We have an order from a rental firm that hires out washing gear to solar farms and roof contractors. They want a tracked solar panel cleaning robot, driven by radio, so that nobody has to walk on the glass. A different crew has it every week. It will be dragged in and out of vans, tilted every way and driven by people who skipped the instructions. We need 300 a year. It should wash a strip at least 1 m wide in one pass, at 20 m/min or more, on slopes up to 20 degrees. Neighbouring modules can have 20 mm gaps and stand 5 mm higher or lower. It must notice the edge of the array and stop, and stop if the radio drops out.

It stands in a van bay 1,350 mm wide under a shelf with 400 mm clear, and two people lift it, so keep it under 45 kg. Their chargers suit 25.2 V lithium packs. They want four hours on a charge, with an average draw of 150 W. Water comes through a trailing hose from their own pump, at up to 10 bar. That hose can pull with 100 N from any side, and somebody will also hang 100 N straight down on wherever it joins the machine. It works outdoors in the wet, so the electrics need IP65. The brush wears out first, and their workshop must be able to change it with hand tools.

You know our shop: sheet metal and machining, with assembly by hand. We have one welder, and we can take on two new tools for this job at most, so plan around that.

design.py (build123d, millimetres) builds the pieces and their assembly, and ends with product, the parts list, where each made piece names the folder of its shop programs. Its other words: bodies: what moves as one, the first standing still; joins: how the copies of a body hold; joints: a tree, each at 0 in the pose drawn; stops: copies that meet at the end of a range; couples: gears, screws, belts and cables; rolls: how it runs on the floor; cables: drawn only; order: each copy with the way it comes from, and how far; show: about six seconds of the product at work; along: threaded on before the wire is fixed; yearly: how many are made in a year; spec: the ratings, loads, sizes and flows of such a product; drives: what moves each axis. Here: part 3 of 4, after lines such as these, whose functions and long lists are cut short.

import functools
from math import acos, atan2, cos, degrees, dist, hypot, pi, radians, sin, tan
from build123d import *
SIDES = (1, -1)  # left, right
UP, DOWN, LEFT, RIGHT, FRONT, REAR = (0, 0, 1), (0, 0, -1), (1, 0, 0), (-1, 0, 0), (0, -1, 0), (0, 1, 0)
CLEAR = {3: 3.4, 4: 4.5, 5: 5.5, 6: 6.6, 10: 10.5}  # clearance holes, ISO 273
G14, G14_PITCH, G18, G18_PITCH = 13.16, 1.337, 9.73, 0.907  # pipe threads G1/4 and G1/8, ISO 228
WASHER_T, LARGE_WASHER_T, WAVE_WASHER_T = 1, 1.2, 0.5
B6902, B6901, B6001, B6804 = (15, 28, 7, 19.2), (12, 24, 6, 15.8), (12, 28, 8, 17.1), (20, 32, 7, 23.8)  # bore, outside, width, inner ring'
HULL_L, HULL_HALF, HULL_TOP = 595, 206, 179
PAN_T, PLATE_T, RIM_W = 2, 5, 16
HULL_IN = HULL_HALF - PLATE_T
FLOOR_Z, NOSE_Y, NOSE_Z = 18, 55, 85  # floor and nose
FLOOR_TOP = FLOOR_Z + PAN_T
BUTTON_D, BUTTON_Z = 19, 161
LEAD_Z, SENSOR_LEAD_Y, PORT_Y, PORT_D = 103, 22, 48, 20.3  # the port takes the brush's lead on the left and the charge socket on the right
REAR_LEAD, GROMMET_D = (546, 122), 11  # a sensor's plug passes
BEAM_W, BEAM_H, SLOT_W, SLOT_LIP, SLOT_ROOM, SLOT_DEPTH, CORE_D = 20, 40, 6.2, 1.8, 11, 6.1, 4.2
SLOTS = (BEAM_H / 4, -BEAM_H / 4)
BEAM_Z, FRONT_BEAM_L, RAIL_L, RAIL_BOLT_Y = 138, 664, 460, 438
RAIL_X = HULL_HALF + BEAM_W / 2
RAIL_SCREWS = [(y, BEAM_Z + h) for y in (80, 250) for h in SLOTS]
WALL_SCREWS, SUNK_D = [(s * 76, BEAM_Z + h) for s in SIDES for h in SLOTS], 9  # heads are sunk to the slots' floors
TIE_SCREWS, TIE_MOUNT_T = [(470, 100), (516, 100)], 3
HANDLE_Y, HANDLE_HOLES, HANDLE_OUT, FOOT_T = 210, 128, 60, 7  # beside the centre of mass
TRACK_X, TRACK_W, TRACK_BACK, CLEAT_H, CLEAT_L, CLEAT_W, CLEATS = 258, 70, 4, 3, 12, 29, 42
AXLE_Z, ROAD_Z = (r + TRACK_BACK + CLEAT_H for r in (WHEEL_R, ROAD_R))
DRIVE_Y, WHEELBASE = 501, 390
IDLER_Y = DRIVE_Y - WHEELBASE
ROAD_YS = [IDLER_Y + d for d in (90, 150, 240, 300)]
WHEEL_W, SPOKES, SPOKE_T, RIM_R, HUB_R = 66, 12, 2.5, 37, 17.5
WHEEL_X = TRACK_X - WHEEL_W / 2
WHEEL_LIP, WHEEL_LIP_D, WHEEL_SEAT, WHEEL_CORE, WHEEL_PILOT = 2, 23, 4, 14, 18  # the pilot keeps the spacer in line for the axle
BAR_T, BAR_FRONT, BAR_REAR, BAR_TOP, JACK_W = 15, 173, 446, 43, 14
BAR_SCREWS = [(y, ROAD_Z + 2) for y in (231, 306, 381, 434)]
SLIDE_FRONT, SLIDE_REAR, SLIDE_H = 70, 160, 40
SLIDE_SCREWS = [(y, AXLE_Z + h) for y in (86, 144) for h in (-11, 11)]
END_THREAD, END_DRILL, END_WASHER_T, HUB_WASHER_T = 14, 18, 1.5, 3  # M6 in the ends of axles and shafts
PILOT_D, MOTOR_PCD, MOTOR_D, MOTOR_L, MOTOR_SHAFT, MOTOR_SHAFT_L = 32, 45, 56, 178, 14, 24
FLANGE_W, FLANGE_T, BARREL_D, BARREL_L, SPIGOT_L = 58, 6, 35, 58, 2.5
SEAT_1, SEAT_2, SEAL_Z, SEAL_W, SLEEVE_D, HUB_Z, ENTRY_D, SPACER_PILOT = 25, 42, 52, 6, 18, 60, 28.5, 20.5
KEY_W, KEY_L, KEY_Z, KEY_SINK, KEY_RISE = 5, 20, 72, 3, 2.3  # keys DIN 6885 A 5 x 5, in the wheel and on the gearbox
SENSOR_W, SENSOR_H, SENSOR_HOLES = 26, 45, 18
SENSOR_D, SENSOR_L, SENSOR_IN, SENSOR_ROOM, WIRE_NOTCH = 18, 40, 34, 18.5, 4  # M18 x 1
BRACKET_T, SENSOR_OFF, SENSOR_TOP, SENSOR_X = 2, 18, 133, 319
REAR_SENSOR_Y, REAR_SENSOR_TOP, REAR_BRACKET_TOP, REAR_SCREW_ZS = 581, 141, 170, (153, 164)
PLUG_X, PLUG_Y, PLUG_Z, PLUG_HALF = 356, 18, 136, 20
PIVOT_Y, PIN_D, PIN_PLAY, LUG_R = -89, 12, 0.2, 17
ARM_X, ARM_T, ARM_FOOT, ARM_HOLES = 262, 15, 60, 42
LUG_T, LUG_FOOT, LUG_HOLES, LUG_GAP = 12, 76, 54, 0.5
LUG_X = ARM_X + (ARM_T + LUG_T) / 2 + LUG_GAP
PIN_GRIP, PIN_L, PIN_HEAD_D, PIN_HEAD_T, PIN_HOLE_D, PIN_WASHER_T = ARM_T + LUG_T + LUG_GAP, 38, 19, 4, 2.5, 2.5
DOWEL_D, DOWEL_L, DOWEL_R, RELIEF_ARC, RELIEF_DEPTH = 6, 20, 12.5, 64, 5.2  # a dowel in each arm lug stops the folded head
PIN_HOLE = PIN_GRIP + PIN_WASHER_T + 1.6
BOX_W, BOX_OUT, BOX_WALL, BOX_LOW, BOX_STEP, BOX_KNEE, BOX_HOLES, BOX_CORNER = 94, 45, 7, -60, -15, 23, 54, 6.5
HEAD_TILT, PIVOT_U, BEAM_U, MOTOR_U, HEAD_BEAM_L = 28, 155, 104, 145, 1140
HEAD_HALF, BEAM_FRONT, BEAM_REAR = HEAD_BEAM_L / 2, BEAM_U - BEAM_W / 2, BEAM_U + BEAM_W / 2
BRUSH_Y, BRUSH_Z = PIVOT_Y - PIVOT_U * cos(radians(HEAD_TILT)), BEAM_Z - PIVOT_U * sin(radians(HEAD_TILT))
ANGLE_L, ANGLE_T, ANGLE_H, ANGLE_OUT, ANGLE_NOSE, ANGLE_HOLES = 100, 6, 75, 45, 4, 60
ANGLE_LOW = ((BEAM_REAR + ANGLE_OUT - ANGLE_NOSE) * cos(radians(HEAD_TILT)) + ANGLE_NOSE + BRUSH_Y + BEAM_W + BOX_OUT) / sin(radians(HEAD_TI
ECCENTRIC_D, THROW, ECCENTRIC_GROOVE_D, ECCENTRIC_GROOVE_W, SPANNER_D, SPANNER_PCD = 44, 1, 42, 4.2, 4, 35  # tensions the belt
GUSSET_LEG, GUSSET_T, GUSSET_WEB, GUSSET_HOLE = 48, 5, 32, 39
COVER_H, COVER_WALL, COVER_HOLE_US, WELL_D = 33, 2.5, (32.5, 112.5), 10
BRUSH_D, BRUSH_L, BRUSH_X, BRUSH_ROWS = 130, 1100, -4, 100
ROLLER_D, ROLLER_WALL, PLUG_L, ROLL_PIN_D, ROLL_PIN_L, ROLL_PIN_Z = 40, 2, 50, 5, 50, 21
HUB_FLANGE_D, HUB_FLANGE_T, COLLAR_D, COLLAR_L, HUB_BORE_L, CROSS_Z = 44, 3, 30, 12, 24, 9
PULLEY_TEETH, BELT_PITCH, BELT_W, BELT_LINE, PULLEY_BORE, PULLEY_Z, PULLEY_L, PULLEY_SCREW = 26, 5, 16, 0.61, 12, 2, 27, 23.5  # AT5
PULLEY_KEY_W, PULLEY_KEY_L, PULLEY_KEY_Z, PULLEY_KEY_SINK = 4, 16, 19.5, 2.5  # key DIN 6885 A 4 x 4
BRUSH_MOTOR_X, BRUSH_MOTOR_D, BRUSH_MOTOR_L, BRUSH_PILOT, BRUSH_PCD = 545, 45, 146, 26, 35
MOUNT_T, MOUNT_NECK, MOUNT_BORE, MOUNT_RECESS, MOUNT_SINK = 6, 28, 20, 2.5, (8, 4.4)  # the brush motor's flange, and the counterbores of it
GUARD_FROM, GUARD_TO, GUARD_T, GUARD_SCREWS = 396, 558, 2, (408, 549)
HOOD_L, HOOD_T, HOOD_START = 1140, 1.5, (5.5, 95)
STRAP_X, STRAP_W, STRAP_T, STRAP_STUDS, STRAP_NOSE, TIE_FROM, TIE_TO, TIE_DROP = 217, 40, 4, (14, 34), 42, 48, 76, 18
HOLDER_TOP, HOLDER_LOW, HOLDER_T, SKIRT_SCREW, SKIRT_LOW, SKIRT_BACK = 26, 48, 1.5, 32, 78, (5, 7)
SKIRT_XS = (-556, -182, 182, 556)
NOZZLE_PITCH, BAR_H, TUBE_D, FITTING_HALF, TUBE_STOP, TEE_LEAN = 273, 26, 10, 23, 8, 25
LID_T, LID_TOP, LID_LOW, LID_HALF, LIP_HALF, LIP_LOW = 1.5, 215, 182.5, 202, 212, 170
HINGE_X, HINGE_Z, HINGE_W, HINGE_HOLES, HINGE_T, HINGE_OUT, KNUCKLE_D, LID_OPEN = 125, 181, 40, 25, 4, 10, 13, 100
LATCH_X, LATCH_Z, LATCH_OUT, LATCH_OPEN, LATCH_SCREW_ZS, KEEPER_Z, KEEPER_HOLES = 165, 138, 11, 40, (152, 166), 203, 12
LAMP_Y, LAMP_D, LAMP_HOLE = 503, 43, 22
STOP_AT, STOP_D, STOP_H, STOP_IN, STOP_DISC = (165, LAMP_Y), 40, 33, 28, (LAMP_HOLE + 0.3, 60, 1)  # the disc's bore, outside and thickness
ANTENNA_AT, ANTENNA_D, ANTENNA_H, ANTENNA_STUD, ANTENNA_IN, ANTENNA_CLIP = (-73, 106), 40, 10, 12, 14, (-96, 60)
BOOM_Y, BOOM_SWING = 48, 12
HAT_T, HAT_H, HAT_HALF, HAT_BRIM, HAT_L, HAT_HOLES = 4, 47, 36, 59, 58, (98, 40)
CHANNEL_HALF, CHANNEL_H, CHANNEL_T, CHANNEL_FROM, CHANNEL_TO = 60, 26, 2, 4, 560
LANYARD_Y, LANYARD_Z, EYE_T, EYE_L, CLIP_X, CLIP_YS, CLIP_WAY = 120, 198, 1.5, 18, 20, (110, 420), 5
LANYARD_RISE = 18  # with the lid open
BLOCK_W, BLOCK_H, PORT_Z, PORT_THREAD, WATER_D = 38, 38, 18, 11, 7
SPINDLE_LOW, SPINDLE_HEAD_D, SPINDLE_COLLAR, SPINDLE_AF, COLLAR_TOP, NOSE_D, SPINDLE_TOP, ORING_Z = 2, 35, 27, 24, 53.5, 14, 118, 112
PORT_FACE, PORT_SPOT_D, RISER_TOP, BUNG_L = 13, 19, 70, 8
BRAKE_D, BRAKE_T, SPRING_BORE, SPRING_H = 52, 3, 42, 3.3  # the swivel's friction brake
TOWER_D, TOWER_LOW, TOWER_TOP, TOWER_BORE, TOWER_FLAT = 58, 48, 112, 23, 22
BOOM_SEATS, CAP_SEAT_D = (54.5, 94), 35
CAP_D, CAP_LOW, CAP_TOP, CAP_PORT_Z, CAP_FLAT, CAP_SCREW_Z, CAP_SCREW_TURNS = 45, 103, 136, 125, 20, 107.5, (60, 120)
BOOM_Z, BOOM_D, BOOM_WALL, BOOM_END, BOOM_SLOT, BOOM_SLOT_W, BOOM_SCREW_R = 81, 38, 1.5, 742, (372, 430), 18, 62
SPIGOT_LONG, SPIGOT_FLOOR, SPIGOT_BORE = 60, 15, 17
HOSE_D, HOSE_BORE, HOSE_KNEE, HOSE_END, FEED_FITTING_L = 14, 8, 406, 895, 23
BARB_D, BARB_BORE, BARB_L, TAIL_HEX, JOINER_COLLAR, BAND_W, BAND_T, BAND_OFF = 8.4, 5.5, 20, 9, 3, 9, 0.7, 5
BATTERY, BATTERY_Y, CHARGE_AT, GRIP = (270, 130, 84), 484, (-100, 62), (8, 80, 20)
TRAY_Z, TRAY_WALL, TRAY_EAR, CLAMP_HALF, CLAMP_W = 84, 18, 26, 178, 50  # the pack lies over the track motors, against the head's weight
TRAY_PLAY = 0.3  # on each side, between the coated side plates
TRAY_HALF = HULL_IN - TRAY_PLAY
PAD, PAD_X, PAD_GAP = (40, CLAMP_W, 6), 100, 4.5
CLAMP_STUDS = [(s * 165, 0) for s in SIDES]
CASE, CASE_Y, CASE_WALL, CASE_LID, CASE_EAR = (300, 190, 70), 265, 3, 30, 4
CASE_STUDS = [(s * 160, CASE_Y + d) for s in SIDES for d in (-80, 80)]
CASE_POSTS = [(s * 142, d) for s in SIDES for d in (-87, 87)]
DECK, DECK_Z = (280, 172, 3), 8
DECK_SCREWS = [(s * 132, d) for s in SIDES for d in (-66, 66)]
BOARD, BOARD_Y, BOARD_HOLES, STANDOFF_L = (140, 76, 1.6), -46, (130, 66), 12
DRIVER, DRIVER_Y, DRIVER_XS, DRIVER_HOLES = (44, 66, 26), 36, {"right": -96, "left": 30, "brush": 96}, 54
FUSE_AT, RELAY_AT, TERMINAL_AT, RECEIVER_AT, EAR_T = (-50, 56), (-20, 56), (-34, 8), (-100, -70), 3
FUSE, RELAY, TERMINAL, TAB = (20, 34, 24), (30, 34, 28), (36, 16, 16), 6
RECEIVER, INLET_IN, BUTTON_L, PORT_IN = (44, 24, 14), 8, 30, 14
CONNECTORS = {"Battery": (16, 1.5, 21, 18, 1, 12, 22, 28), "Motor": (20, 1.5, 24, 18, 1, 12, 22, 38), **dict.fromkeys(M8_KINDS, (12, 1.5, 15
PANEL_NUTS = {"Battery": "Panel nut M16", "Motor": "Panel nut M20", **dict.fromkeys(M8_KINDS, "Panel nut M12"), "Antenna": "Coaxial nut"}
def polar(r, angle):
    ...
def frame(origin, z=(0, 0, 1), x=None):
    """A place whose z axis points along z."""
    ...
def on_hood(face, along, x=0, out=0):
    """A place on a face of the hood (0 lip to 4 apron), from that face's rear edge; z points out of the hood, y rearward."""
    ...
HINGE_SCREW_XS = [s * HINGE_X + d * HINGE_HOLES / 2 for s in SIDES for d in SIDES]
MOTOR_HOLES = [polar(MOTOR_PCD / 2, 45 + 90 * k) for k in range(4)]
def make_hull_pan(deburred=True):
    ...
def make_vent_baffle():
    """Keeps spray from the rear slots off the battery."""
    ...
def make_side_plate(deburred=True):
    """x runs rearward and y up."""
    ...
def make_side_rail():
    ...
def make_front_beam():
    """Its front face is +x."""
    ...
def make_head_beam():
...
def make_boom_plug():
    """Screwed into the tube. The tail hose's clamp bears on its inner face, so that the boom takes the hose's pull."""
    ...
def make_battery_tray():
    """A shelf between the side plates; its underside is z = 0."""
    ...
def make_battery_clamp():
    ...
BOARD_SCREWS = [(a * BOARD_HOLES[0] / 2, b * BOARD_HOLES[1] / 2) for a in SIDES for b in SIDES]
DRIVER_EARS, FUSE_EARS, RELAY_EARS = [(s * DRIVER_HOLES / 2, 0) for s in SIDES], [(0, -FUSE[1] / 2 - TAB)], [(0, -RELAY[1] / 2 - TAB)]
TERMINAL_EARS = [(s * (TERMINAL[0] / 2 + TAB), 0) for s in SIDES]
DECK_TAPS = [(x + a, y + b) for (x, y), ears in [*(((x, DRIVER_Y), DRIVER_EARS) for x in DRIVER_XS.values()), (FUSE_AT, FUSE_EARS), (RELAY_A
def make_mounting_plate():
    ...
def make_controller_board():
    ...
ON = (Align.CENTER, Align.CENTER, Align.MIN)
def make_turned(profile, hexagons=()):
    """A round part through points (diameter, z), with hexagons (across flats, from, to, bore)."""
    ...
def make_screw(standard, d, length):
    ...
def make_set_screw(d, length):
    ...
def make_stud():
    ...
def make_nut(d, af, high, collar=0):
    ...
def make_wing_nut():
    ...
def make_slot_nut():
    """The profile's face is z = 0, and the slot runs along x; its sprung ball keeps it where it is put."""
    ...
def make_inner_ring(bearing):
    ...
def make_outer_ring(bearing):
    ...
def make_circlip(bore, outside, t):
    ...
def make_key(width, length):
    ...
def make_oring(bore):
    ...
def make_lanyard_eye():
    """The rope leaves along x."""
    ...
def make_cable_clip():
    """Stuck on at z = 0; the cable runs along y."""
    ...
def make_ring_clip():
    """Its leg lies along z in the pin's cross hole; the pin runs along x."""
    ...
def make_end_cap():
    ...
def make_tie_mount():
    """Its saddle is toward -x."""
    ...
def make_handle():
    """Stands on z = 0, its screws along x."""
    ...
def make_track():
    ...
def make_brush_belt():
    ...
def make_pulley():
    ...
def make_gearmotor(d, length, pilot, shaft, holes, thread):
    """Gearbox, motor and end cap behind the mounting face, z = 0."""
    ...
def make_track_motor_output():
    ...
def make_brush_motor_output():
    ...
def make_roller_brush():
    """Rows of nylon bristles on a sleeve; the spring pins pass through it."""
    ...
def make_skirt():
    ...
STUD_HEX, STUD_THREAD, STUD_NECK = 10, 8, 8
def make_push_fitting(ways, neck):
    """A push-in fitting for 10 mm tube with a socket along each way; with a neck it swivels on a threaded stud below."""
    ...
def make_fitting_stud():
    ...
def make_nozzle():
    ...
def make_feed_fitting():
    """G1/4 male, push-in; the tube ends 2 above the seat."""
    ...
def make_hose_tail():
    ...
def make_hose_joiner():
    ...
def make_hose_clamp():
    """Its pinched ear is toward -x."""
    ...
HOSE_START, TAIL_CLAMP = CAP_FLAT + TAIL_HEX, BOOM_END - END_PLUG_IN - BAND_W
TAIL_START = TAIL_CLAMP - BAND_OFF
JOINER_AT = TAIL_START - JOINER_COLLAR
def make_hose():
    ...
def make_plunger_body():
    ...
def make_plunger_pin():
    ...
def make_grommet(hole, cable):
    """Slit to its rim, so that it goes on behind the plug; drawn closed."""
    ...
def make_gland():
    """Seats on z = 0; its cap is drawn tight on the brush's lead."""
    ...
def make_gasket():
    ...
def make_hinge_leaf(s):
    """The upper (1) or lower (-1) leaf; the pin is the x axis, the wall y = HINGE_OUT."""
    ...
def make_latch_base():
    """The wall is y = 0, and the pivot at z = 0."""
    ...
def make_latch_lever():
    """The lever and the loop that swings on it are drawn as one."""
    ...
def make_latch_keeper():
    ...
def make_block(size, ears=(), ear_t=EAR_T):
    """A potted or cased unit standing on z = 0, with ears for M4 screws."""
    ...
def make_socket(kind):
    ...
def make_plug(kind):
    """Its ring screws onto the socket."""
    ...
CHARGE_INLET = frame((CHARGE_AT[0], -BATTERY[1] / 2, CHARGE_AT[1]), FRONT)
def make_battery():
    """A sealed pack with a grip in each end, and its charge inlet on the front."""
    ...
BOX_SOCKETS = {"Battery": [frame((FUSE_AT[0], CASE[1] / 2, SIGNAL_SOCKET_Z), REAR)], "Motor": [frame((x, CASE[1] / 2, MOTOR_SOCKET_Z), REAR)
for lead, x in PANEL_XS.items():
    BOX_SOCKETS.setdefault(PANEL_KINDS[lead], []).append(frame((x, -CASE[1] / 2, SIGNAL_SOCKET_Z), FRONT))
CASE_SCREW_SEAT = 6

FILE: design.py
def make_box_half(height, base):
    """The electronics box's base, or its cover; both are open at the joint."""
    with BuildPart() as part:
        with BuildSketch():
            RectangleRounded(*CASE[:2], 7)
        extrude(amount=height)
        with BuildSketch(Plane.XY.offset(CASE_WALL if base else 0)):
            RectangleRounded(CASE[0] - 2 * CASE_WALL, CASE[1] - 2 * CASE_WALL, 4)
            with Locations(*CASE_POSTS):
                Circle(6, mode=Mode.SUBTRACT)
        extrude(amount=height - CASE_WALL, mode=Mode.SUBTRACT)
        if base:
            with Locations(*DECK_SCREWS):
                Cylinder(5, DECK_Z, align=ON)
            with Locations(*[(x * 0.99, y - CASE_Y) for x, y in CASE_STUDS]):
                Box(20, 16, CASE_EAR, align=ON)
            with Locations(*[(x, y - CASE_Y) for x, y in CASE_STUDS]):
                Hole(CLEAR[6] / 2)
            with Locations(*[(*p, DECK_Z) for p in DECK_SCREWS]):
                Hole(2, 6.5)
            with Locations(*[(*p, height) for p in CASE_POSTS]):
                Hole(2, 10)
            for kind, places in BOX_SOCKETS.items():
                with Locations(*places):
                    Hole(CONNECTORS[kind][0] / 2 + 0.15, CASE_WALL)
        else:
            with Locations(*[(*p, height) for p in CASE_POSTS]):
                CounterBoreHole(CLEAR[4] / 2, 4, height - CASE_SCREW_SEAT)
    return part.part


# ---------------------------------------------------------------- places
# Each copy has a tag, "body/use"; screws, washers and nuts come on along their own z axis.

PLACES = {}
HAND = {1: "left", -1: "right"}


def put(piece, tag, *places):
    PLACES.setdefault(piece, []).extend((tag, place) for place in places)


def at(piece):
    return [place for _, place in PLACES[piece]]


def lift(z):
    return Pos(0, 0, z)


def slot_screw(tag, beam, face, grip, washer=False):
    """An M5 screw through grip into a nut in a beam's slot; face lies on the beam, x along the slot."""
    put("Slot nut", f"{tag.split('/')[0]}/{beam}", face)
    if washer:
        put("Washer M5", tag, face * lift(grip))
    length = grip + washer * WASHER_T + 5
    put(f"Locking cap screw M5x{length}", tag, face * lift(grip + washer * WASHER_T))


def bolt(screw, tag, seat, grip, washer=False):
    """A screw on its seat, and a lock nut behind grip."""
    if washer:
        put("Washer M5", tag, seat)
    put(screw, tag, seat * lift(washer * WASHER_T))
    put(f"Lock nut {screw.split()[-1][:2]}", tag, seat * lift(-grip) * Rot(180, 0, 0))


def bearing(name, inner, outer, place):
    put(f"Bearing {name} inner", inner, place)
    put(f"Bearing {name} outer", outer, place)


def flank(s, x, y, z):
    """A place on a side of the robot: its z points outward and its x down."""
    return frame((s * x, y, z), (s, 0, 0))


def plate(s, x, t):
    """Where a flat plate lies whose inner face is at x."""
    return frame((x if s > 0 else -x - t, 0, 0), LEFT, REAR)


def free_wheel(s, y, z, wheel, body):
    axle, hub = flank(s, HULL_HALF + BAR_T, y, z), flank(s, WHEEL_X, y, z)
    fixed, turning = f"chassis/{body}", f"{body}/wheel"
    put("Stub axle", fixed, axle)
    put(wheel, turning, hub)
    put("Axle spacer", fixed, hub * lift(WHEEL_SEAT + B6001[2]))
    for seat in (WHEEL_SEAT, WHEEL_W - WHEEL_LIP - B6001[2]):
        bearing("6001", fixed, turning, hub * lift(seat))
    put("Axle washer", fixed, hub * lift(WHEEL_W - WHEEL_LIP))
    put("Locking button screw M6x12", fixed, hub * lift(WHEEL_W - WHEEL_LIP + END_WASHER_T))


put("Hull pan", "chassis/hull", Pos())
put("Vent baffle", "chassis/hull", Pos(0, HULL_L - PAN_T, 0))
put("Lid gasket", "chassis/hull", Pos(0, HULL_L / 2, HULL_TOP))
put("Clinch stud M5x15", "chassis/floor", *[Pos(*p, FLOOR_Z) for p in CASE_STUDS])
put("Front beam", "chassis/frame", frame((0, -BEAM_W / 2, BEAM_Z), LEFT, FRONT))
put("Stop box", "chassis/stop", frame((0, -BEAM_W, BEAM_Z), RIGHT, FRONT))
put("Power button", "chassis/button", frame((0, HULL_L, BUTTON_Z), REAR))
put("Button nut", "chassis/button", frame((0, HULL_L - PAN_T, BUTTON_Z), FRONT))
put("Cable gland", "chassis/port", frame((HULL_IN, PORT_Y, LEAD_Z), RIGHT))
put("Gland nut", "chassis/port", flank(1, HULL_HALF, PORT_Y, LEAD_Z))
put("Charge socket", "chassis/port", flank(-1, HULL_HALF, PORT_Y, LEAD_Z))
put("Panel nut M20", "chassis/port", frame((-HULL_IN, PORT_Y, LEAD_Z), LEFT))
SUNK_Y = SLOT_DEPTH - BEAM_W
for x, z in WALL_SCREWS:
    bolt("Locking cap screw M5x25", "chassis/wall", frame((x, SUNK_Y, z), FRONT), PAN_T - SUNK_Y)
for s, hand in HAND.items():
    put("Side plate", "chassis/hull", plate(s, HULL_IN, PLATE_T))
    put("Side rail", f"chassis/{hand} rail", frame((s * RAIL_X, 0, BEAM_Z), REAR))
    put("Beam cap", "chassis/frame", frame((s * FRONT_BEAM_L / 2, -BEAM_W / 2, BEAM_Z), (s, 0, 0), REAR))
    put("Handle", f"chassis/{hand} handle", frame((s * (HULL_HALF + BEAM_W), HANDLE_Y, BEAM_Z + SLOTS[0]), (s, 0, 0), REAR))
    arm = frame((s * ARM_X, -BEAM_W, BEAM_Z), FRONT)
    put("Arm lug", f"chassis/{hand} arm", arm)
    put("Stop dowel", f"chassis/{hand} arm", arm * frame(DOWEL_AT, (s, 0, 0)) * lift(-ARM_T / 2))
    put("Grommet", "chassis/hull", flank(s, HULL_HALF, SENSOR_LEAD_Y, LEAD_Z), flank(s, HULL_HALF, *REAR_LEAD))
    put("Beam cap", f"chassis/{hand} rail", frame((s * RAIL_X, RAIL_L, BEAM_Z), REAR))
    for y, z in TIE_SCREWS:
        put("Cable tie mount", "chassis/tie", frame((s * (TRAY_HALF - PAN_T), y, z), (-s, 0, 0)))
        bolt("Locking cap screw M5x20", "chassis/tie", flank(s, HULL_HALF, y, z), PLATE_T + TRAY_PLAY + PAN_T + TIE_MOUNT_T, washer=True)
    for y, z in RAIL_SCREWS:
        slot_screw("chassis/rail", f"{hand} rail", frame((s * HULL_HALF, y, z), (-s, 0, 0), REAR), PLATE_T)
    for d in SIDES:
        slot_screw("chassis/handle", f"{hand} rail", frame((s * (HULL_HALF + BEAM_W), HANDLE_Y + d * HANDLE_HOLES / 2, BEAM_Z + SLOTS[0]), (s, 0, 0), REAR), FOOT_T)
    put("Lanyard eye", f"chassis/{hand} lanyard", frame((s * HULL_IN, RAIL_BOLT_Y, BEAM_Z + SLOTS[0]), (-s, 0, 0), (0, *polar(1, 180 - LANYARD_RISE))))
    for h in SLOTS:
        rail_end = flank(s, HULL_HALF + BEAM_W, RAIL_BOLT_Y, BEAM_Z + h)
        put("Large washer M5", "chassis/rail end", rail_end)  # it bridges the slot's lips
        bolt("Locking button screw M5x35", "chassis/rail end", rail_end * lift(LARGE_WASHER_T), LARGE_WASHER_T + BEAM_W + PLATE_T + EYE_T * (h > 0))
        put("Locking cap screw M5x25", "chassis/frame", frame((s * RAIL_X, SUNK_Y, BEAM_Z + h), FRONT))
        slot_screw("chassis/stop", "front beam", frame((s * BOX_HOLES / 2, -BEAM_W, BEAM_Z + h), FRONT), BOX_WALL)
        for d in SIDES:
            slot_screw("chassis/arm", "front beam", frame((s * ARM_X + d * ARM_HOLES / 2, -BEAM_W, BEAM_Z + h), FRONT), FOOT_T)

    # Edge sensors
    for end, place in (("front", Pos(s * SENSOR_X, -BEAM_W - SENSOR_OFF, SENSOR_TOP)), ("rear", Location((s * (HULL_HALF + SENSOR_OFF), REAR_SENSOR_Y, REAR_SENSOR_TOP), 90 * s))):
        tag = f"chassis/{end} {hand} sensor"
        put(f"{end.capitalize()} sensor bracket", tag, place)
        put("Sensor housing", tag, place * Rot(0, 0, 90 * s))
        put("Ultrasonic sensor", tag, place * lift(-SENSOR_H) * Rot(180, 0, 0))
        put("Sensor nut", tag, place * lift(-SENSOR_H) * Rot(180, 0, 0))
        put("Locking button screw M3x8", tag, *[place * Pos(*p, BRACKET_T) for p in SENSOR_SCREWS])
    slot_screw("chassis/sensor mount", "front beam", frame((s * SENSOR_X, -BEAM_W, BEAM_Z + SLOTS[0]), FRONT), BRACKET_T, washer=True)
    slot_screw("chassis/sensor mount", "front beam", Pos(s * SENSOR_X, -BEAM_W / 2, BEAM_Z + BEAM_H / 2), BRACKET_T, washer=True)
    for z in REAR_SCREW_ZS:
        bolt("Locking cap screw M5x16", f"chassis/{hand} sensor bolt", flank(s, HULL_HALF + BRACKET_T, REAR_SENSOR_Y, z), BRACKET_T + PLATE_T)

    # Running gear
    put("Wheel bar", f"chassis/{hand} bar", plate(s, HULL_HALF, BAR_T))
    put("Idler slide", f"chassis/{hand} bar", plate(s, HULL_HALF, BAR_T))
    for y, z in BAR_SCREWS + SLIDE_SCREWS:
        put("Washer M5", "chassis/bar", frame((s * HULL_IN, y, z), (-s, 0, 0)))
        put("Locking cap screw M5x16", "chassis/bar", frame((s * (HULL_IN - WASHER_T), y, z), (-s, 0, 0)))
    put("Locking set screw M5x25", "chassis/jack", frame((s * (HULL_HALF + BAR_T / 2), SLIDE_REAR + 25, AXLE_Z), REAR))
    free_wheel(s, IDLER_Y, AXLE_Z, "Idler wheel", f"{hand} idler")
    for k, y in enumerate(ROAD_YS, 1):
        free_wheel(s, y, ROAD_Z, "Road wheel", f"{hand} road wheel {k}")
    drive, fixed, turning = flank(s, HULL_HALF, DRIVE_Y, AXLE_Z), f"chassis/{hand} drive", f"{hand} drive/shaft"
    put("Drive housing", fixed, drive)
    put("Track motor", fixed, drive * lift(-PLATE_T))
    put("Track motor output", turning, drive * lift(-PLATE_T))
    put("Locking cap screw M5x20", fixed, *[drive * Pos(*p, FLANGE_T) for p in MOTOR_HOLES])
    put("Drive shaft", turning, drive)
    for seat in (SEAT_1, SEAT_2):
        bearing("6902", turning, fixed, drive * lift(seat))
    put("Drive spacer", turning, drive * lift(SEAT_1 + B6902[2]))
    put("Seal sleeve", turning, drive * lift(SEAT_2 + B6902[2]))
    put("Shaft seal", fixed, drive * lift(SEAL_Z))
    put("Key", turning, drive * frame((B6902[0] / 2 - KEY_SINK, 0, KEY_Z), LEFT))
    put("Drive wheel", turning, flank(s, WHEEL_X, DRIVE_Y, AXLE_Z))
    put("Hub washer", turning, flank(s, WHEEL_X + WHEEL_W, DRIVE_Y, AXLE_Z))
    put("Locking button screw M6x12", turning, flank(s, WHEEL_X + WHEEL_W + HUB_WASHER_T, DRIVE_Y, AXLE_Z))
    put("Track", f"chassis/{hand} track", frame((s * TRACK_X, DRIVE_Y - WHEELBASE / 2, AXLE_Z), LEFT, REAR))

    # Head pins: heads outboard, clips inboard; they are free in both lugs
    pin = frame((s * (LUG_X + LUG_T / 2), PIVOT_Y, BEAM_Z), (-s, 0, 0))
    put("Head pin", f"{hand} pin/pin", pin)
    put("Washer M12", f"{hand} pin/pin", pin * lift(PIN_GRIP))
    put("Ring clip", f"{hand} pin/pin", Pos(s * (LUG_X + LUG_T / 2 - PIN_HOLE), PIVOT_Y, BEAM_Z))

    # Hinges and latches
    hinge, latch = Pos(s * HINGE_X, -HINGE_OUT, HINGE_Z), Pos(s * LATCH_X, HULL_L, LATCH_Z)
    put("Hinge lower leaf", f"chassis/{hand} hinge", hinge)
    put("Hinge upper leaf", f"lid/{hand} hinge", hinge)
    put("Latch base", f"chassis/{hand} latch", latch)
    put("Latch lever", f"{hand} latch/lever", latch)
    put("Latch keeper", "lid/keeper", latch)
    for z in LATCH_SCREW_ZS:
        bolt("Button screw M4x10", "chassis/latch", frame((s * LATCH_X, HULL_L + 2, z), REAR), 2 + PAN_T)
for x in HINGE_SCREW_XS:
    put("Locking countersunk screw M4x10", "chassis/hinge", frame((x, -HINGE_T, HINGE_Z - HINGE_HOLES / 2), FRONT))
    put("Clinch nut M4", "chassis/hinge", frame((x, PAN_T, HINGE_Z - HINGE_HOLES / 2), REAR))
    bolt("Countersunk screw M4x12", "lid/hinge", frame((x, -HINGE_T, HINGE_Z + HINGE_HOLES / 2), FRONT), HINGE_T + LID_T)
for x in KEEPER_XS:
    bolt("Button screw M4x10", "lid/keeper", frame((x, HULL_L + 2, KEEPER_Z), REAR), 2 + LID_T)

# Battery and electronics box
TRAY, BOX = Pos(0, BATTERY_Y, TRAY_Z), Pos(0, CASE_Y, FLOOR_TOP)
PACK = TRAY * lift(PAN_T)
DECK_TOP, BOARD_Z = DECK_Z + DECK[2], DECK_Z + STANDOFF_L
put("Battery tray", "chassis/tray", TRAY)
put("Clinch stud M5x15", "chassis/tray", *[TRAY * Pos(*p) for p in CLAMP_STUDS])
put("Battery", "chassis/battery", PACK)
put("Charge plug", "chassis/battery", PACK * CHARGE_INLET)
put("Battery clamp", "chassis/battery", PACK)
put("Battery pad", "chassis/battery", *[PACK * Pos(s * PAD_X, 0, BATTERY[2] + PAD_GAP - PAD[2]) for s in SIDES])
put("Wave washer M5", "chassis/battery", *[PACK * Pos(*p, PAN_T) for p in CLAMP_STUDS])  # 1.1 high when free, drawn pressed flat
put("Wing nut M5", "chassis/battery", *[PACK * Pos(*p, PAN_T + WAVE_WASHER_T) for p in CLAMP_STUDS])
put("Electronics box", "chassis/box", BOX)
put("Box cover", "chassis/box", BOX * lift(CASE[2]))

put("Cap screw M4x12", "chassis/cover", *[BOX * Pos(*p, CASE[2] + CASE_SCREW_SEAT) for p in CASE_POSTS])
put("Lock nut M5", "chassis/box", *[Pos(*p, FLOOR_TOP + CASE_EAR) for p in CASE_STUDS])
for kind, places in BOX_SOCKETS.items():
    put(f"{kind} socket", "chassis/box", *[BOX * p for p in places])
    put(f"{kind} plug", "chassis/box", *[BOX * p for p in places])
    put(PANEL_NUTS[kind], "chassis/box", *[BOX * p * lift(-CASE_WALL) * Rot(180, 0, 0) for p in places])
put("Mounting plate", "chassis/deck", BOX * lift(DECK_Z))
put("Clinch nut M4", "chassis/deck", *[BOX * frame((*p, DECK_Z), DOWN) for p in DECK_TAPS])
put("Locking cap screw M4x8", "chassis/deck", *[BOX * Pos(*p, DECK_TOP) for p in DECK_SCREWS])
put("Locking cap screw M4x8", "chassis/units", *[BOX * Pos(*p, DECK_TOP + EAR_T) for p in DECK_TAPS])
put("Standoff M3x12", "chassis/board", *[BOX * Pos(x, BOARD_Y + y, DECK_Z) for x, y in BOARD_SCREWS])
put("Controller board", "chassis/board", BOX * Pos(0, BOARD_Y, BOARD_Z))
put("Locking button screw M3x8", "chassis/board", *[BOX * Pos(x, BOARD_Y + y, BOARD_Z + BOARD[2]) for x, y in BOARD_SCREWS])
put("Motor driver", "chassis/units", *[BOX * Pos(x, DRIVER_Y, DECK_TOP) for x in DRIVER_XS.values()])
for piece, spot in (("Main fuse", FUSE_AT), ("Contactor", RELAY_AT), ("Terminal block", TERMINAL_AT), ("Radio receiver", RECEIVER_AT)):
    put(piece, "chassis/units", BOX * Pos(*spot, DECK_TOP))
put("Brush socket", "chassis/plug", frame((PLUG_X, PLUG_Y, PLUG_Z), REAR))
put("Brush plug", "chassis/plug", frame((PLUG_X, PLUG_Y, PLUG_Z), FRONT))

# Lid and boom
FOOT = Pos(0, BOOM_Y, LID_TOP)
BOOM = FOOT * Rot(0, 0, BOOM_SWING)
ARM = BOOM * frame((0, TOWER_FLAT, BOOM_Z), REAR, UP)
put("Lid", "lid/lid", lift(LID_TOP))
put("Lamp base", "lid/lamp", Pos(0, LAMP_Y, LID_TOP))
put("Lamp dome", "lid/lamp", Pos(0, LAMP_Y, LID_TOP))
put("Lamp nut", "lid/lamp", frame((0, LAMP_Y, CHANNEL_TOP - CHANNEL_T), DOWN))
put("Stop disc", "lid/stop", Pos(*STOP_AT, LID_TOP))
put("Stop button", "lid/stop", Pos(*STOP_AT, LID_TOP + STOP_DISC[2]))
put("Lamp nut", "lid/stop", frame((*STOP_AT, CHANNEL_TOP), DOWN))
put("Boom foot", "lid/foot", FOOT)
put("Backing channel", "lid/lid", lift(CHANNEL_TOP))
put("Antenna", "lid/antenna", Pos(*ANTENNA_AT, LID_TOP))
put("Panel nut M12", "lid/antenna", frame((*ANTENNA_AT, CHANNEL_TOP), DOWN))
put("Cable clip", "lid/lamp", *[frame((CLIP_X, y, CHANNEL_TOP - CHANNEL_T), DOWN) for y in CLIP_YS])
put("Cable clip", "lid/antenna", frame((*ANTENNA_CLIP, CHANNEL_TOP), DOWN))
for s, hand in HAND.items():
    eye = frame((s * CHANNEL_HALF, LANYARD_Y, LANYARD_Z), (s, 0, 0), (0, *polar(1, -LANYARD_RISE - LID_OPEN)))
    put("Lanyard eye", f"lid/{hand} lanyard", eye)
    bolt("Locking cap screw M5x12", "lid/lanyard", eye * lift(EYE_T), EYE_T + CHANNEL_T)
for p in HAT_SCREWS:
    bolt("Locking cap screw M5x16", "lid/foot", FOOT * Pos(*p, HAT_T), HAT_T + LID_T + CHANNEL_T, washer=True)
put("Water block", "lid/foot", FOOT * lift(BLOCK_TOP))
put("Locking countersunk screw M4x12", "lid/block", *[FOOT * Pos(*p, HAT_H) for p in BLOCK_SCREWS])
put("Feed nipple", "lid/foot", FOOT * frame((0, -PORT_FACE, PORT_Z), FRONT))
put("Feed fitting", "lid/foot", FOOT * frame((0, -PORT_FACE - NIPPLE_TOP, PORT_Z), FRONT))
put("Boom spindle", "lid/foot", FOOT)
put("Circlip 20", "lid/foot", FOOT * lift(SPINDLE_CLIP + 0.05))
put("Swivel seal", "lid/foot", FOOT * lift(ORING_Z))
put("Spindle plug", "lid/foot", FOOT * frame((0, 0, SPINDLE_LOW - 1), DOWN))
put("Wave spring", "lid/foot", FOOT * lift(HAT_H))
put("Friction ring", "lid/foot", FOOT * lift(HAT_H + SPRING_H))
for seat in BOOM_SEATS:
    bearing("6804", "lid/foot", "boom/housing", BOOM * lift(seat))
put("Boom housing", "boom/housing", BOOM)
put("Swivel cap", "boom/cap", BOOM)
put("Locking set screw M4x12", "boom/cap", *[BOOM * p * lift(CAP_GROOVE_D / 2 + 12 - TOWER_D / 2) for p in CAP_SCREWS])
put("Hose fitting", "boom/cap", BOOM * frame((0, CAP_FLAT, CAP_PORT_Z), REAR))
put("Boom spigot", "boom/arm", ARM)
put("Locking cap screw M10x25", "boom/arm", ARM * lift(SPIGOT_FLOOR))
put("Boom tube", "boom/arm", ARM)
put("Locking button screw M5x8", "boom/arm", ARM * BOOM_SCREWS[0])
put("Boom plug", "boom/tip", ARM * lift(BOOM_L))
put("Locking button screw M5x8", "boom/tip", ARM * BOOM_SCREWS[1])
put("Boom hose", "boom/hose", BOOM)
put("Hose joiner", "boom/hose", ARM * lift(JOINER_AT - TOWER_FLAT))
put("Tail hose", "boom/tail", ARM * lift(TAIL_START - TOWER_FLAT))
put("Hose clamp", "boom/hose", BOOM * frame((0, HOSE_START + BAND_OFF, CAP_PORT_Z), REAR, UP), ARM * lift(JOINER_AT - BAND_OFF - BAND_W - TOWER_FLAT))
put("Hose clamp", "boom/tail", ARM * lift(TAIL_CLAMP - TOWER_FLAT))

# Head
HOOD = Pos(0, BRUSH_Y, BRUSH_Z)
HEAD = HOOD * Rot(HEAD_TILT, 0, 0)


def across(s, x, u=0, w=0):
    """A place on the head: its z points outward and its x along u."""
    return HEAD * frame((s * x, u, w), (s, 0, 0), REAR)


def shaft(s, x, u=0):
    """The same for what turns: its x, where the screws sit, points along w."""
    return HEAD * frame((s * x, u, 0), (s, 0, 0), UP)


def behind(x, w):
    return HEAD * frame((x, BEAM_REAR, w), REAR)


put("Head beam", "head/frame", across(1, 0, BEAM_U))
put("Drive end plate", "head/left end", across(1, HEAD_HALF))
put("Belt eccentric", "head/left end", across(1, HEAD_HALF, 0, THROW))
put("Locking set screw M4x10", "head/eccentric", across(1, HEAD_HALF) * ECCENTRIC_SCREW)
put("Idle end plate", "head/right end", across(-1, HEAD_HALF))
put("Gusset", "head/gusset", HEAD * Location((HEAD_HALF, BEAM_FRONT, 0), 180), HEAD * Location((-HEAD_HALF, BEAM_FRONT, 0), -90))
put("Depth angle", "depth angle/angle", HEAD * Pos(0, BEAM_REAR, ANGLE_LOW))
put("Roller core", "brush/roller", shaft(1, BRUSH_X))
put("Roller brush", "brush/roller", shaft(1, BRUSH_X))
for s, hand in HAND.items():
    put("Head lug", "head/lug", behind(s * LUG_X, 0) * Rot(0, 0, 90 - 90 * s))
    hub = shaft(s, BRUSH_L / 2 + s * BRUSH_X)
    put("Roller hub", "brush/roller", hub)
    put("Spring pin", "brush/roller", hub * frame((-ROLL_PIN_L / 2, 0, -ROLL_PIN_Z), LEFT))
    put("Locking cap screw M5x25", "brush/cross", hub * frame((CROSS_SEAT, 0, CROSS_Z), LEFT))
    bearing("6902", f"brush/{hand} end", f"head/{hand} end", across(s, END_X - B6902[2]))
    for h in SLOTS:
        put("Locking button screw M5x20", f"head/{hand} end", across(s, END_X, BEAM_U, h))
        put("Locking cap screw M5x12", "head/gusset end", HEAD * frame((s * (HEAD_HALF - GUSSET_T), BEAM_FRONT - GUSSET_HOLE, h), (-s, 0, 0)))
        slot_screw("head/gusset", "head beam", HEAD * frame((s * (HEAD_HALF - GUSSET_HOLE), BEAM_FRONT, h), FRONT), GUSSET_T)
        slot_screw("head/strap", "head beam", behind(s * STRAP_X, h), STRAP_T, washer=True)
        slot_screw("head/depth", "head beam", behind(s * ANGLE_HOLES / 2, h), ANGLE_T, washer=True)
        for d in SIDES:
            slot_screw("head/lug", "head beam", behind(s * LUG_X + d * LUG_HOLES / 2, h), FOOT_T)
PLUNGER = at("Head lug")[1] * frame(PLUNGER_AT, LEFT)
put("Plunger body", "head/lock", PLUNGER)
put("Plunger pin", "head lock/pin", PLUNGER)
put("Roller drive shaft", "brush/left end", shaft(1, END_X))
put("Roller idle shaft", "brush/right end", shaft(-1, END_X))
put("Motor flange", "head/motor", across(1, BRUSH_MOTOR_X, MOTOR_U))
put("Brush motor", "head/motor", across(1, BRUSH_MOTOR_X, MOTOR_U))
put("Brush motor output", "brush motor/shaft", shaft(1, BRUSH_MOTOR_X, MOTOR_U))
put("Locking cap screw M4x40", "head/motor", *[across(1, END_X - MOUNT_SINK[1], MOTOR_U) * Pos(*p) for p in BRUSH_MOTOR_HOLES])
bearing("6901", "brush motor/end", "head/motor", across(1, END_X - B6901[2], MOTOR_U))
for body, u in (("brush", 0), ("brush motor", MOTOR_U)):
    put("Pulley", f"{body}/pulley", shaft(1, END_X + PULLEY_Z, u))
    put("Pulley key", f"{body}/pulley", shaft(1, END_X, u) * frame((PULLEY_BORE / 2 - PULLEY_KEY_SINK, 0, PULLEY_KEY_Z), LEFT))
    put("Locking set screw M5x5", f"{body}/pulley", shaft(1, END_X + PULLEY_Z, u) * frame((PULLEY_BORE / 2 - PULLEY_KEY_SINK + PULLEY_KEY_W + 5, 0, PULLEY_SCREW), LEFT))
put("Brush belt", "head/belt", across(1, END_X + PULLEY_Z + BELT_W / 2 + 2, MOTOR_U / 2))
put("Belt cover", "head/cover", across(1, END_X))
put("Locking cap screw M5x10", "head/cover", *[across(1, END_X + WELL_FLOOR, u) for u in COVER_HOLE_US])
put("Motor cover", "head/guard", HEAD * Pos(GUARD_FROM, 0, 0))
for x in GUARD_SCREWS:
    slot_screw("head/guard", "head beam", HEAD * Pos(x, BEAM_U, BEAM_H / 2), GUARD_T, washer=True)

# Hood, skirt and spray bar
APRON = HOOD * on_hood(4, 0) * frame((0, 0, 0), RIGHT, FRONT)
SPRAY = HOOD * on_hood(3, LEDGE_MIDDLE)
TEE_WAY = (0, *polar(1, 90 - TEE_LEAN))
put("Hood", "head/hood", HOOD)
put("Hood bracket", "head/strap", HOOD * STRAP)
for x, along in HOOD_STUDS:
    put("Hood stud", "head/hood", HOOD * on_hood(1, along, x) * Rot(180, 0, 0))
    put("Lock nut M5", "head/hood", HOOD * on_hood(1, along, x, -HOOD_T - STRAP_T) * Rot(180, 0, 0))
put("Skirt holder", "head/skirt", APRON)
put("Skirt brush", "head/skirt", APRON)
for x in SKIRT_XS:
    bolt("Button screw M4x10", "head/skirt", HOOD * on_hood(4, SKIRT_SCREW, x, HOLDER_T), HOLDER_T + HOOD_T)
put("Centre tee", "head/spray", SPRAY * lift(BAR_H))
for s, hand in HAND.items():
    inner, outer = (SPRAY * Location((s * k * NOZZLE_PITCH, 0, 0), 90 - 90 * s) for k in (0.5, 1.5))
    put("Branch tee", f"head/{hand} spray", inner * lift(BAR_H))
    put("Branch tee stud", f"head/{hand} spray", inner)
    put("Spray elbow", f"head/{hand} spray", outer * lift(BAR_H))
    put("Spray elbow stud", f"head/{hand} spray", outer)
    put("Nozzle", "head/spray", *[p * lift(-HOOD_T) for p in (inner, outer)])
    put("Inner spray tube", f"head/{hand} spray", SPRAY * frame((s * TUBE_STOP, 0, BAR_H), (s, 0, 0)))
    put("Outer spray tube", f"head/{hand} spray", SPRAY * frame((s * (NOZZLE_PITCH / 2 + TUBE_STOP), 0, BAR_H), (s, 0, 0)))


def copies(piece, shape):
    return [place * shape for place in at(piece)]


if __name__ == "__main__":
    assembly = Compound(children=[
        *copies("Hull pan", make_hull_pan()),  # Hull pan
        *copies("Vent baffle", make_vent_baffle()),  # Vent baffle
        *copies("Side plate", make_side_plate()),  # Side plate
        *copies("Side rail", make_side_rail()),  # Side rail
        *copies("Front beam", make_front_beam()),  # Front beam
        *copies("Arm lug", make_arm_lug()),  # Arm lug
        *copies("Stop box", make_stop_box()),  # Stop box
        *copies("Head pin", make_head_pin()),  # Head pin
        *copies("Front sensor bracket", make_front_sensor_bracket()),  # Front sensor bracket
        *copies("Rear sensor bracket", make_rear_sensor_bracket()),  # Rear sensor bracket
        *copies("Sensor housing", make_sensor_housing()),  # Sensor housing
        *copies("Wheel bar", make_wheel_bar()),  # Wheel bar
        *copies("Idler slide", make_idler_slide()),  # Idler slide
        *copies("Stub axle", make_stub_axle()),  # Stub axle
        *copies("Axle spacer", make_axle_spacer()),  # Axle spacer
        *copies("Idler wheel", make_idler_wheel()),  # Idler wheel
        *copies("Road wheel", make_road_wheel()),  # Road wheel
        *copies("Drive wheel", make_drive_wheel()),  # Drive wheel
        *copies("Drive housing", make_drive_housing()),  # Drive housing
        *copies("Drive shaft", make_drive_shaft()),  # Drive shaft
        *copies("Drive spacer", make_drive_spacer()),  # Drive spacer
        *copies("Seal sleeve", make_seal_sleeve()),  # Seal sleeve
        *copies("Battery tray", make_battery_tray()),  # Battery tray
        *copies("Battery clamp", make_battery_clamp()),  # Battery clamp
        *copies("Mounting plate", make_mounting_plate()),  # Mounting plate
        *copies("Controller board", make_controller_board()),  # Controller board
        *copies("Lid", make_lid()),  # Lid
        *copies("Boom foot", make_boom_foot()),  # Boom foot
        *copies("Backing channel", make_backing_channel()),  # Backing channel
        *copies("Water block", make_water_block()),  # Water block
        *copies("Boom spindle", make_boom_spindle()),  # Boom spindle
        *copies("Feed nipple", make_feed_nipple()),  # Feed nipple
        *copies("Friction ring", make_friction_ring()),  # Friction ring
        *copies("Boom housing", make_boom_housing()),  # Boom housing
        *copies("Swivel cap", make_swivel_cap()),  # Swivel cap
        *copies("Boom spigot", make_boom_spigot()),  # Boom spigot
        *copies("Boom tube", make_boom_tube()),  # Boom tube
        *copies("Boom plug", make_boom_plug()),  # Boom plug
        *copies("Head beam", make_head_beam()),  # Head beam
        *copies("Head lug", make_head_lug()),  # Head lug
        *copies("Depth angle", make_depth_angle()),  # Depth angle
        *copies("Drive end plate", make_drive_end_plate()),  # Drive end plate
        *copies("Belt eccentric", make_belt_eccentric()),  # Belt eccentric
        *copies("Idle end plate", make_idle_end_plate()),  # Idle end plate
        *copies("Gusset", make_gusset()),  # Gusset
        *copies("Roller core", make_roller_core()),  # Roller core
        *copies("Roller hub", make_roller_hub()),  # Roller hub
        *copies("Roller drive shaft", make_roller_drive_shaft()),  # Roller drive shaft
        *copies("Roller idle shaft", make_roller_idle_shaft()),  # Roller idle shaft
        *copies("Motor flange", make_motor_flange()),  # Motor flange
        *copies("Motor cover", make_motor_cover()),  # Motor cover
        *copies("Belt cover", make_belt_cover()),  # Belt cover
        *copies("Hood", make_hood()),  # Hood
        *copies("Hood bracket", make_hood_bracket()),  # Hood bracket
        *copies("Skirt holder", make_skirt_holder()),  # Skirt holder
        *copies("Track", make_track()),  # Track
        *copies("Track motor", make_gearmotor(MOTOR_D, MOTOR_L, PILOT_D - 0.04, MOTOR_SHAFT, MOTOR_HOLES, 5)),  # Track motor
        *copies("Track motor output", make_track_motor_output()),  # Track motor output
        *copies("Brush motor", make_gearmotor(BRUSH_MOTOR_D, BRUSH_MOTOR_L, BRUSH_PILOT - 0.04, PULLEY_BORE, BRUSH_MOTOR_HOLES, 4)),  # Brush motor
        *copies("Brush motor output", make_brush_motor_output()),  # Brush motor output
        *copies("Pulley", make_pulley()),  # Pulley
        *copies("Brush belt", make_brush_belt()),  # Brush belt
        *copies("Roller brush", make_roller_brush()),  # Roller brush
        *copies("Skirt brush", make_skirt()),  # Skirt brush
        *copies("Handle", make_handle()),  # Handle
        *copies("Cable tie mount", make_tie_mount()),  # Cable tie mount
        *copies("Cable clip", make_cable_clip()),  # Cable clip
        *copies("Lanyard eye", make_lanyard_eye()),  # Lanyard eye
        *copies("Beam cap", make_end_cap()),  # Beam cap
        *copies("Lid gasket", make_gasket()),  # Lid gasket
        *copies("Hinge lower leaf", make_hinge_leaf(-1)),  # Hinge lower leaf
        *copies("Hinge upper leaf", make_hinge_leaf(1)),  # Hinge upper leaf
        *copies("Latch base", make_latch_base()),  # Latch base
        *copies("Latch lever", make_latch_lever()),  # Latch lever
        *copies("Latch keeper", make_latch_keeper()),  # Latch keeper
        *copies("Centre tee", make_push_fitting([LEFT, RIGHT, TEE_WAY], False)),  # Centre tee
        *copies("Branch tee", make_push_fitting([LEFT, RIGHT], True)),  # Branch tee
        *copies("Branch tee stud", make_fitting_stud()),  # Branch tee stud
        *copies("Spray elbow", make_push_fitting([RIGHT], True)),  # Spray elbow
        *copies("Spray elbow stud", make_fitting_stud()),  # Spray elbow stud
        *copies("Nozzle", make_nozzle()),  # Nozzle
        *copies("Inner spray tube", make_ring(WATER_D, TUBE_D, NOZZLE_PITCH / 2 - 2 * TUBE_STOP)),  # Inner spray tube
        *copies("Outer spray tube", make_ring(WATER_D, TUBE_D, NOZZLE_PITCH - 2 * TUBE_STOP)),  # Outer spray tube
        *copies("Feed fitting", make_feed_fitting()),  # Feed fitting
        *copies("Hose fitting", make_hose_tail()),  # Hose fitting
        *copies("Boom hose", make_hose()),  # Boom hose
        *copies("Tail hose", make_ring(HOSE_BORE, HOSE_D, HOSE_END - TAIL_START)),  # Tail hose
        *copies("Hose joiner", make_hose_joiner()),  # Hose joiner
        *copies("Hose clamp", make_hose_clamp()),  # Hose clamp
        *copies("Swivel seal", make_oring(NOSE_GROOVE_D)),  # Swivel seal
        *copies("Spindle plug", make_set_screw(G18, BUNG_L)),  # Spindle plug
        *copies("Wave spring", make_ring(SPRING_BORE, BRAKE_D, SPRING_H)),  # Wave spring
        *copies("Plunger body", make_plunger_body()),  # Plunger body
        *copies("Plunger pin", make_plunger_pin()),  # Plunger pin
        *copies("Stop dowel", make_turned([(0, 0), (DOWEL_D - 1.2, 0), (DOWEL_D, 0.6), (DOWEL_D, DOWEL_L - 0.6), (DOWEL_D - 1.2, DOWEL_L), (0, DOWEL_L)])),  # Stop dowel
        *copies("Battery", make_battery()),  # Battery
        *copies("Battery pad", make_block(PAD)),  # Battery pad
        *copies("Battery socket", make_socket("Battery")),  # Battery socket
        *copies("Battery plug", make_plug("Battery")),  # Battery plug
        *copies("Motor socket", make_socket("Motor")),  # Motor socket
        *copies("Motor plug", make_plug("Motor")),  # Motor plug
        *copies("Signal socket", make_socket("Signal")),  # Signal socket
        *copies("Signal plug", make_plug("Signal")),  # Signal plug
        *copies("Six-pole socket", make_socket("Six-pole")),  # Six-pole socket
        *copies("Six-pole plug", make_plug("Six-pole")),  # Six-pole plug
        *copies("Five-pole socket", make_socket("Five-pole")),  # Five-pole socket
        *copies("Five-pole plug", make_plug("Five-pole")),  # Five-pole plug
        *copies("Antenna socket", make_socket("Antenna")),  # Antenna socket
        *copies("Antenna plug", make_plug("Antenna")),  # Antenna plug
        *copies("Charge socket", make_turned([(0, -PORT_IN), (20, -PORT_IN), (20, 0), (26, 0), (26, 3), (22, 3), (22, 14, 2), (0, 14)])),  # Charge socket
        *copies("Charge plug", make_plug("Battery")),  # Charge plug
        *copies("Antenna", make_turned([(0, -ANTENNA_IN), (ANTENNA_STUD, -ANTENNA_IN), (ANTENNA_STUD, 0), (ANTENNA_D, 0), (ANTENNA_D, ANTENNA_H, 6), (0, ANTENNA_H)])),  # Antenna
        *copies("Electronics box", make_box_half(CASE[2], True)),  # Electronics box
        *copies("Box cover", make_box_half(CASE_LID, False)),  # Box cover
        *copies("Motor driver", make_block(DRIVER, DRIVER_EARS)),  # Motor driver
        *copies("Main fuse", make_block(FUSE, FUSE_EARS)),  # Main fuse
        *copies("Contactor", make_block(RELAY, RELAY_EARS)),  # Contactor
        *copies("Terminal block", make_block(TERMINAL, TERMINAL_EARS)),  # Terminal block
        *copies("Radio receiver", make_block(RECEIVER)),  # Radio receiver
        *copies("Ultrasonic sensor", make_turned([(0, -SENSOR_IN), (SENSOR_D, -SENSOR_IN), (SENSOR_D, SENSOR_L - SENSOR_IN), (0, SENSOR_L - SENSOR_IN)])),  # Ultrasonic sensor
        *copies("Sensor nut", make_nut(SENSOR_D, 24, 4)),  # Sensor nut
        *copies("Lamp base", make_turned([(0, -14), (LAMP_HOLE, -14), (LAMP_HOLE, 0), (LAMP_D, 0), (LAMP_D, 10), (0, 10)])),  # Lamp base
        *copies("Lamp dome", make_turned([(0, 10), (LAMP_D - 1, 10), (LAMP_D - 1, 37, LAMP_D / 2 - 1), (0, 37)])),  # Lamp dome
        *copies("Lamp nut", make_nut(LAMP_HOLE, 27, 4)),  # Lamp nut
        *copies("Stop disc", make_ring(*STOP_DISC)),  # Stop disc
        *copies("Stop button", make_turned([(0, -STOP_IN), (LAMP_HOLE, -STOP_IN), (LAMP_HOLE, 0), (30, 0), (30, 12), (STOP_D, 18), (STOP_D, STOP_H, 6), (0, STOP_H)])),  # Stop button
        *copies("Power button", make_turned([(0, -BUTTON_L), (BUTTON_D, -BUTTON_L), (BUTTON_D, 0), (22, 0), (21, 2), (15, 2), (15, 3), (0, 3)])),  # Power button
        *copies("Button nut", make_nut(BUTTON_D, 22, 3)),  # Button nut
        *copies("Brush socket", make_turned([(0, 0), (19, 0), (19, PLUG_HALF - 4), (11, PLUG_HALF), (0, PLUG_HALF)])),  # Brush socket
        *copies("Brush plug", make_turned([(0, 0), (22, 0), (22, 9), (18, 9), (18, PLUG_HALF - 4), (11, PLUG_HALF), (0, PLUG_HALF)])),  # Brush plug
        *copies("Panel nut M12", make_nut(12, 17, 5)),  # Panel nut M12
        *copies("Panel nut M16", make_nut(16, 22, 5)),  # Panel nut M16
        *copies("Panel nut M20", make_nut(20, 24, 5)),  # Panel nut M20
        *copies("Coaxial nut", make_nut(6.35, 8, 2.5)),  # Coaxial nut
        *copies("Grommet", make_grommet(GROMMET_D, 3.2)),  # Grommet
        *copies("Cable gland", make_gland()),  # Cable gland
        *copies("Gland nut", make_nut(20, 24, 5)),  # Gland nut
        *copies("Bearing 6001 inner", make_inner_ring(B6001)),  # Bearing 6001 inner
        *copies("Bearing 6001 outer", make_outer_ring(B6001)),  # Bearing 6001 outer
        *copies("Bearing 6902 inner", make_inner_ring(B6902)),  # Bearing 6902 inner
        *copies("Bearing 6902 outer", make_outer_ring(B6902)),  # Bearing 6902 outer
        *copies("Bearing 6901 inner", make_inner_ring(B6901)),  # Bearing 6901 inner
        *copies("Bearing 6901 outer", make_outer_ring(B6901)),  # Bearing 6901 outer
        *copies("Bearing 6804 inner", make_inner_ring(B6804)),  # Bearing 6804 inner
        *copies("Bearing 6804 outer", make_outer_ring(B6804)),  # Bearing 6804 outer
        *copies("Shaft seal", make_ring(SLEEVE_D, B6902[1], SEAL_W)),  # Shaft seal
        *copies("Circlip 20", make_circlip(SPINDLE_CLIP_D, 23.5, CLIP_T)),  # Circlip 20
        *copies("Key", make_key(KEY_W, KEY_L)),  # Key
        *copies("Pulley key", make_key(PULLEY_KEY_W, PULLEY_KEY_L)),  # Pulley key
        *copies("Spring pin", make_ring(3, ROLL_PIN_D, ROLL_PIN_L)),  # Spring pin
        *copies("Ring clip", make_ring_clip()),  # Ring clip
        *copies("Slot nut", make_slot_nut()),  # Slot nut
        *copies("Clinch stud M5x15", make_stud()),  # Clinch stud M5x15
        *copies("Hood stud", make_stud()),  # Hood stud
        *copies("Clinch nut M4", make_turned([(4, -0.9), (5.4, -0.9), (5.4, 0), (7.9, 0), (7.9, 2), (4, 2)])),  # Clinch nut M4
        *copies("Standoff M3x12", make_ring(3, 4.2, STANDOFF_L)),  # Standoff M3x12
        *copies("Locking cap screw M4x8", make_screw("ISO4762", 4, 8)),  # Locking cap screw M4x8
        *copies("Locking cap screw M4x40", make_screw("ISO4762", 4, 40)),  # Locking cap screw M4x40
        *copies("Cap screw M4x12", make_screw("ISO4762", 4, 12)),  # Cap screw M4x12
        *copies("Locking cap screw M5x8", make_screw("ISO4762", 5, 8)),  # Locking cap screw M5x8
        *copies("Locking cap screw M5x10", make_screw("ISO4762", 5, 10)),  # Locking cap screw M5x10
        *copies("Locking cap screw M5x12", make_screw("ISO4762", 5, 12)),  # Locking cap screw M5x12
        *copies("Locking cap screw M5x16", make_screw("ISO4762", 5, 16)),  # Locking cap screw M5x16
        *copies("Locking cap screw M5x20", make_screw("ISO4762", 5, 20)),  # Locking cap screw M5x20
        *copies("Locking cap screw M5x25", make_screw("ISO4762", 5, 25)),  # Locking cap screw M5x25
        *copies("Locking button screw M3x8", make_screw("ISO7380", 3, 8)),  # Locking button screw M3x8
        *copies("Button screw M4x10", make_screw("ISO7380", 4, 10)),  # Button screw M4x10
        *copies("Locking button screw M5x8", make_screw("ISO7380", 5, 8)),  # Locking button screw M5x8
        *copies("Locking button screw M5x20", make_screw("ISO7380", 5, 20)),  # Locking button screw M5x20
        *copies("Locking button screw M5x35", make_screw("ISO7380", 5, 35)),  # Locking button screw M5x35
        *copies("Locking countersunk screw M4x10", make_screw("ISO10642", 4, 10)),  # Locking countersunk screw M4x10
        *copies("Locking countersunk screw M4x12", make_screw("ISO10642", 4, 12)),  # Locking countersunk screw M4x12
        *copies("Countersunk screw M4x12", make_screw("ISO10642", 4, 12)),  # Countersunk screw M4x12
        *copies("Locking button screw M6x12", make_screw("ISO7380", 6, 12)),  # Locking button screw M6x12
        *copies("Locking cap screw M10x25", make_screw("ISO4762", 10, 25)),  # Locking cap screw M10x25
        *copies("Locking set screw M4x10", make_set_screw(4, 10)),  # Locking set screw M4x10
        *copies("Locking set screw M4x12", make_set_screw(4, 12)),  # Locking set screw M4x12
        *copies("Locking set screw M5x5", make_set_screw(5, 5)),  # Locking set screw M5x5
        *copies("Locking set screw M5x25", make_set_screw(5, 25)),  # Locking set screw M5x25
        *copies("Lock nut M4", make_nut(4, 7, 3.2, 1.8)),  # Lock nut M4
        *copies("Lock nut M5", make_nut(5, 8, 4.7, 1.5)),  # Lock nut M5
        *copies("Wing nut M5", make_wing_nut()),  # Wing nut M5

        *copies("Washer M5", make_ring(5.3, 10, WASHER_T)),  # Washer M5
        *copies("Large washer M5", make_ring(5.3, 15, LARGE_WASHER_T)),  # Large washer M5
        *copies("Wave washer M5", make_ring(5.3, 10, WAVE_WASHER_T)),  # Wave washer M5
        *copies("Washer M12", make_ring(13, 24, PIN_WASHER_T)),  # Washer M12
        *copies("Axle washer", make_ring(6.4, 16, END_WASHER_T)),  # Axle washer
        *copies("Hub washer", make_ring(6.4, 20, HUB_WASHER_T)),  # Hub washer
    ])

# ---------------------------------------------------------------- the product

def names(piece, *tags):
    """The copies of a piece whose tag begins with one of tags; all of them without any."""
    return [f"{piece}-{k}" for k, (tag, _) in enumerate(PLACES[piece], 1) if not tags or tag.startswith(tags)]


def one(piece, *tags):
    return names(piece, *tags)[0]


def place_of(name):
    piece, _, number = name.rpartition("-")
    return at(piece)[int(number) - 1]


def point(place, *offset):
    return [round(v, 3) for v in (place * Pos(*offset) if offset else place).position]


def way(place, direction=UP):
    return [round(v, 5) + 0 for v in (place * Pos(*direction)).position - place.position]


def thread(male, d, pitch, start, end):
    return {"male": male, "d": d, "pitch": pitch, "from": list(start), "to": list(end)}


def made(material, finish, *pieces):
    return {piece: {"folder": piece.lower().replace(" ", "_"), "material": material, "finish": finish} for piece in pieces}


def bought(name, finish, material, grams, *threads, **more):
    return {"bought": name, "finish": finish, "material": material, "grams": grams, **({"threads": list(threads)} if threads else {}), **more}


SHEET, BILLET, EXTRUDED, STAINLESS = "aluminium 5052-H32", "aluminium 6061-T6", "aluminium 6063-T6", "stainless steel 304"
BLACK, WHITE, ANODISED, PLASTIC = "#2c2d31 paint", "#f1f1f3 paint", "#2c2d31 anodised aluminium", "#1e1e20 plastic"
TRACK_MOTOR = "brushless geared motor 24 V 90 W 3000 rpm, 38:1, keyed shaft 14 x 24, with Hall encoder and spring brake, IP65"
BRUSH_MOTOR = "brushless geared motor 24 V 150 W 6000 rpm, 24:1, keyed shaft 12 x 64, with Hall encoder, IP65"
HOSE, PLUNGER_UNIT = "braided EPDM water hose 8 x 14, 20 bar to 90 C", "index plunger M6, pin 4, with rest position, stainless"
POLES = {"Battery": "2 poles, 40 A", "Motor": "3 x 15 A and 7 signal poles", "Signal": "M8, 4 poles, 4 A", "Six-pole": "M8, 6 poles, 1.5 A", "Five-pole": "M8, 5 poles, B-coded, 3 A", "Antenna": "SMA"}
HINGE, LATCH, LAMP = "stop hinge 40 x 40, zinc alloy, opens 100 degrees", "over-centre toggle latch with safety catch, stainless", "LED dome signal lamp 10 to 30 V 2 W, red and green, M22, IP67"
TEE, ELBOW, CONNECTOR = "push-in branch tee 10 mm, G1/8 male with sealant, 16 bar", "push-in elbow 10 mm, G1/8 male with sealant, 16 bar", "in-line connector IP68, keyed, 3 x 15 A and 5 signal poles"
ENCLOSURE, BUTTON = "enclosure 300 x 190 x 100, polycarbonate, IP66, with gasket and brass inserts", "latching push button switch 19 mm, 36 V 5 A, IP67"
# Locking screws carry a nylon patch, DIN 267-28
STANDARD = {"Locking cap screw": "ISO4762", "Locking button screw": "ISO7380", "Locking countersunk screw": "ISO10642", "Locking set screw": "ISO4026",
            "Cap screw": "ISO4762", "Button screw": "ISO7380", "Countersunk screw": "ISO10642", "Lock nut": "ISO10511", "Wing nut": "DIN315", "Washer": "ISO7089", "Wave washer": "DIN137",
            "Clinch stud": "STUD", "Clinch nut": "CLINCH", "Standoff": "STANDOFF"}
STUD_MALE, PORT_MALE = thread(True, G18, G18_PITCH, (0, 0, 0), (0, 0, -STUD_THREAD)), thread(True, G14, G14_PITCH, (0, 0, 0), (0, 0, -8))

pieces = {
    **made(SHEET, BLACK, "Hull pan", "Vent baffle", "Side plate", "Front sensor bracket", "Rear sensor bracket", "Boom foot", "Motor cover"),
    **made(SHEET, WHITE, "Lid", "Hood", "Hood bracket"),
    **made(SHEET, "aluminium", "Battery tray", "Battery clamp", "Mounting plate", "Backing channel"),
    **made(EXTRUDED, ANODISED, "Side rail", "Front beam", "Head beam", "Gusset", "Boom tube"),
    **made(EXTRUDED, "#d2d2d4 anodised aluminium", "Drive wheel", "Idler wheel", "Road wheel", "Skirt holder", "Roller core", "Axle spacer", "Drive spacer"),
    **made(BILLET, ANODISED, "Arm lug", "Head lug", "Stop box", "Depth angle", "Drive end plate", "Belt eccentric", "Idle end plate", "Motor flange", "Water block", "Boom housing", "Wheel bar", "Sensor housing"),
    **made(BILLET, "anodised aluminium", "Idler slide", "Drive housing", "Roller hub", "Boom spigot"),
    **made(STAINLESS, "stainless steel", "Head pin", "Stub axle", "Drive shaft", "Seal sleeve", "Roller drive shaft", "Roller idle shaft", "Boom spindle", "Feed nipple"),
    **made("brass C360", "brass", "Swivel cap"),
    **made("ASA", "#2c2d31 plastic", "Belt cover"),
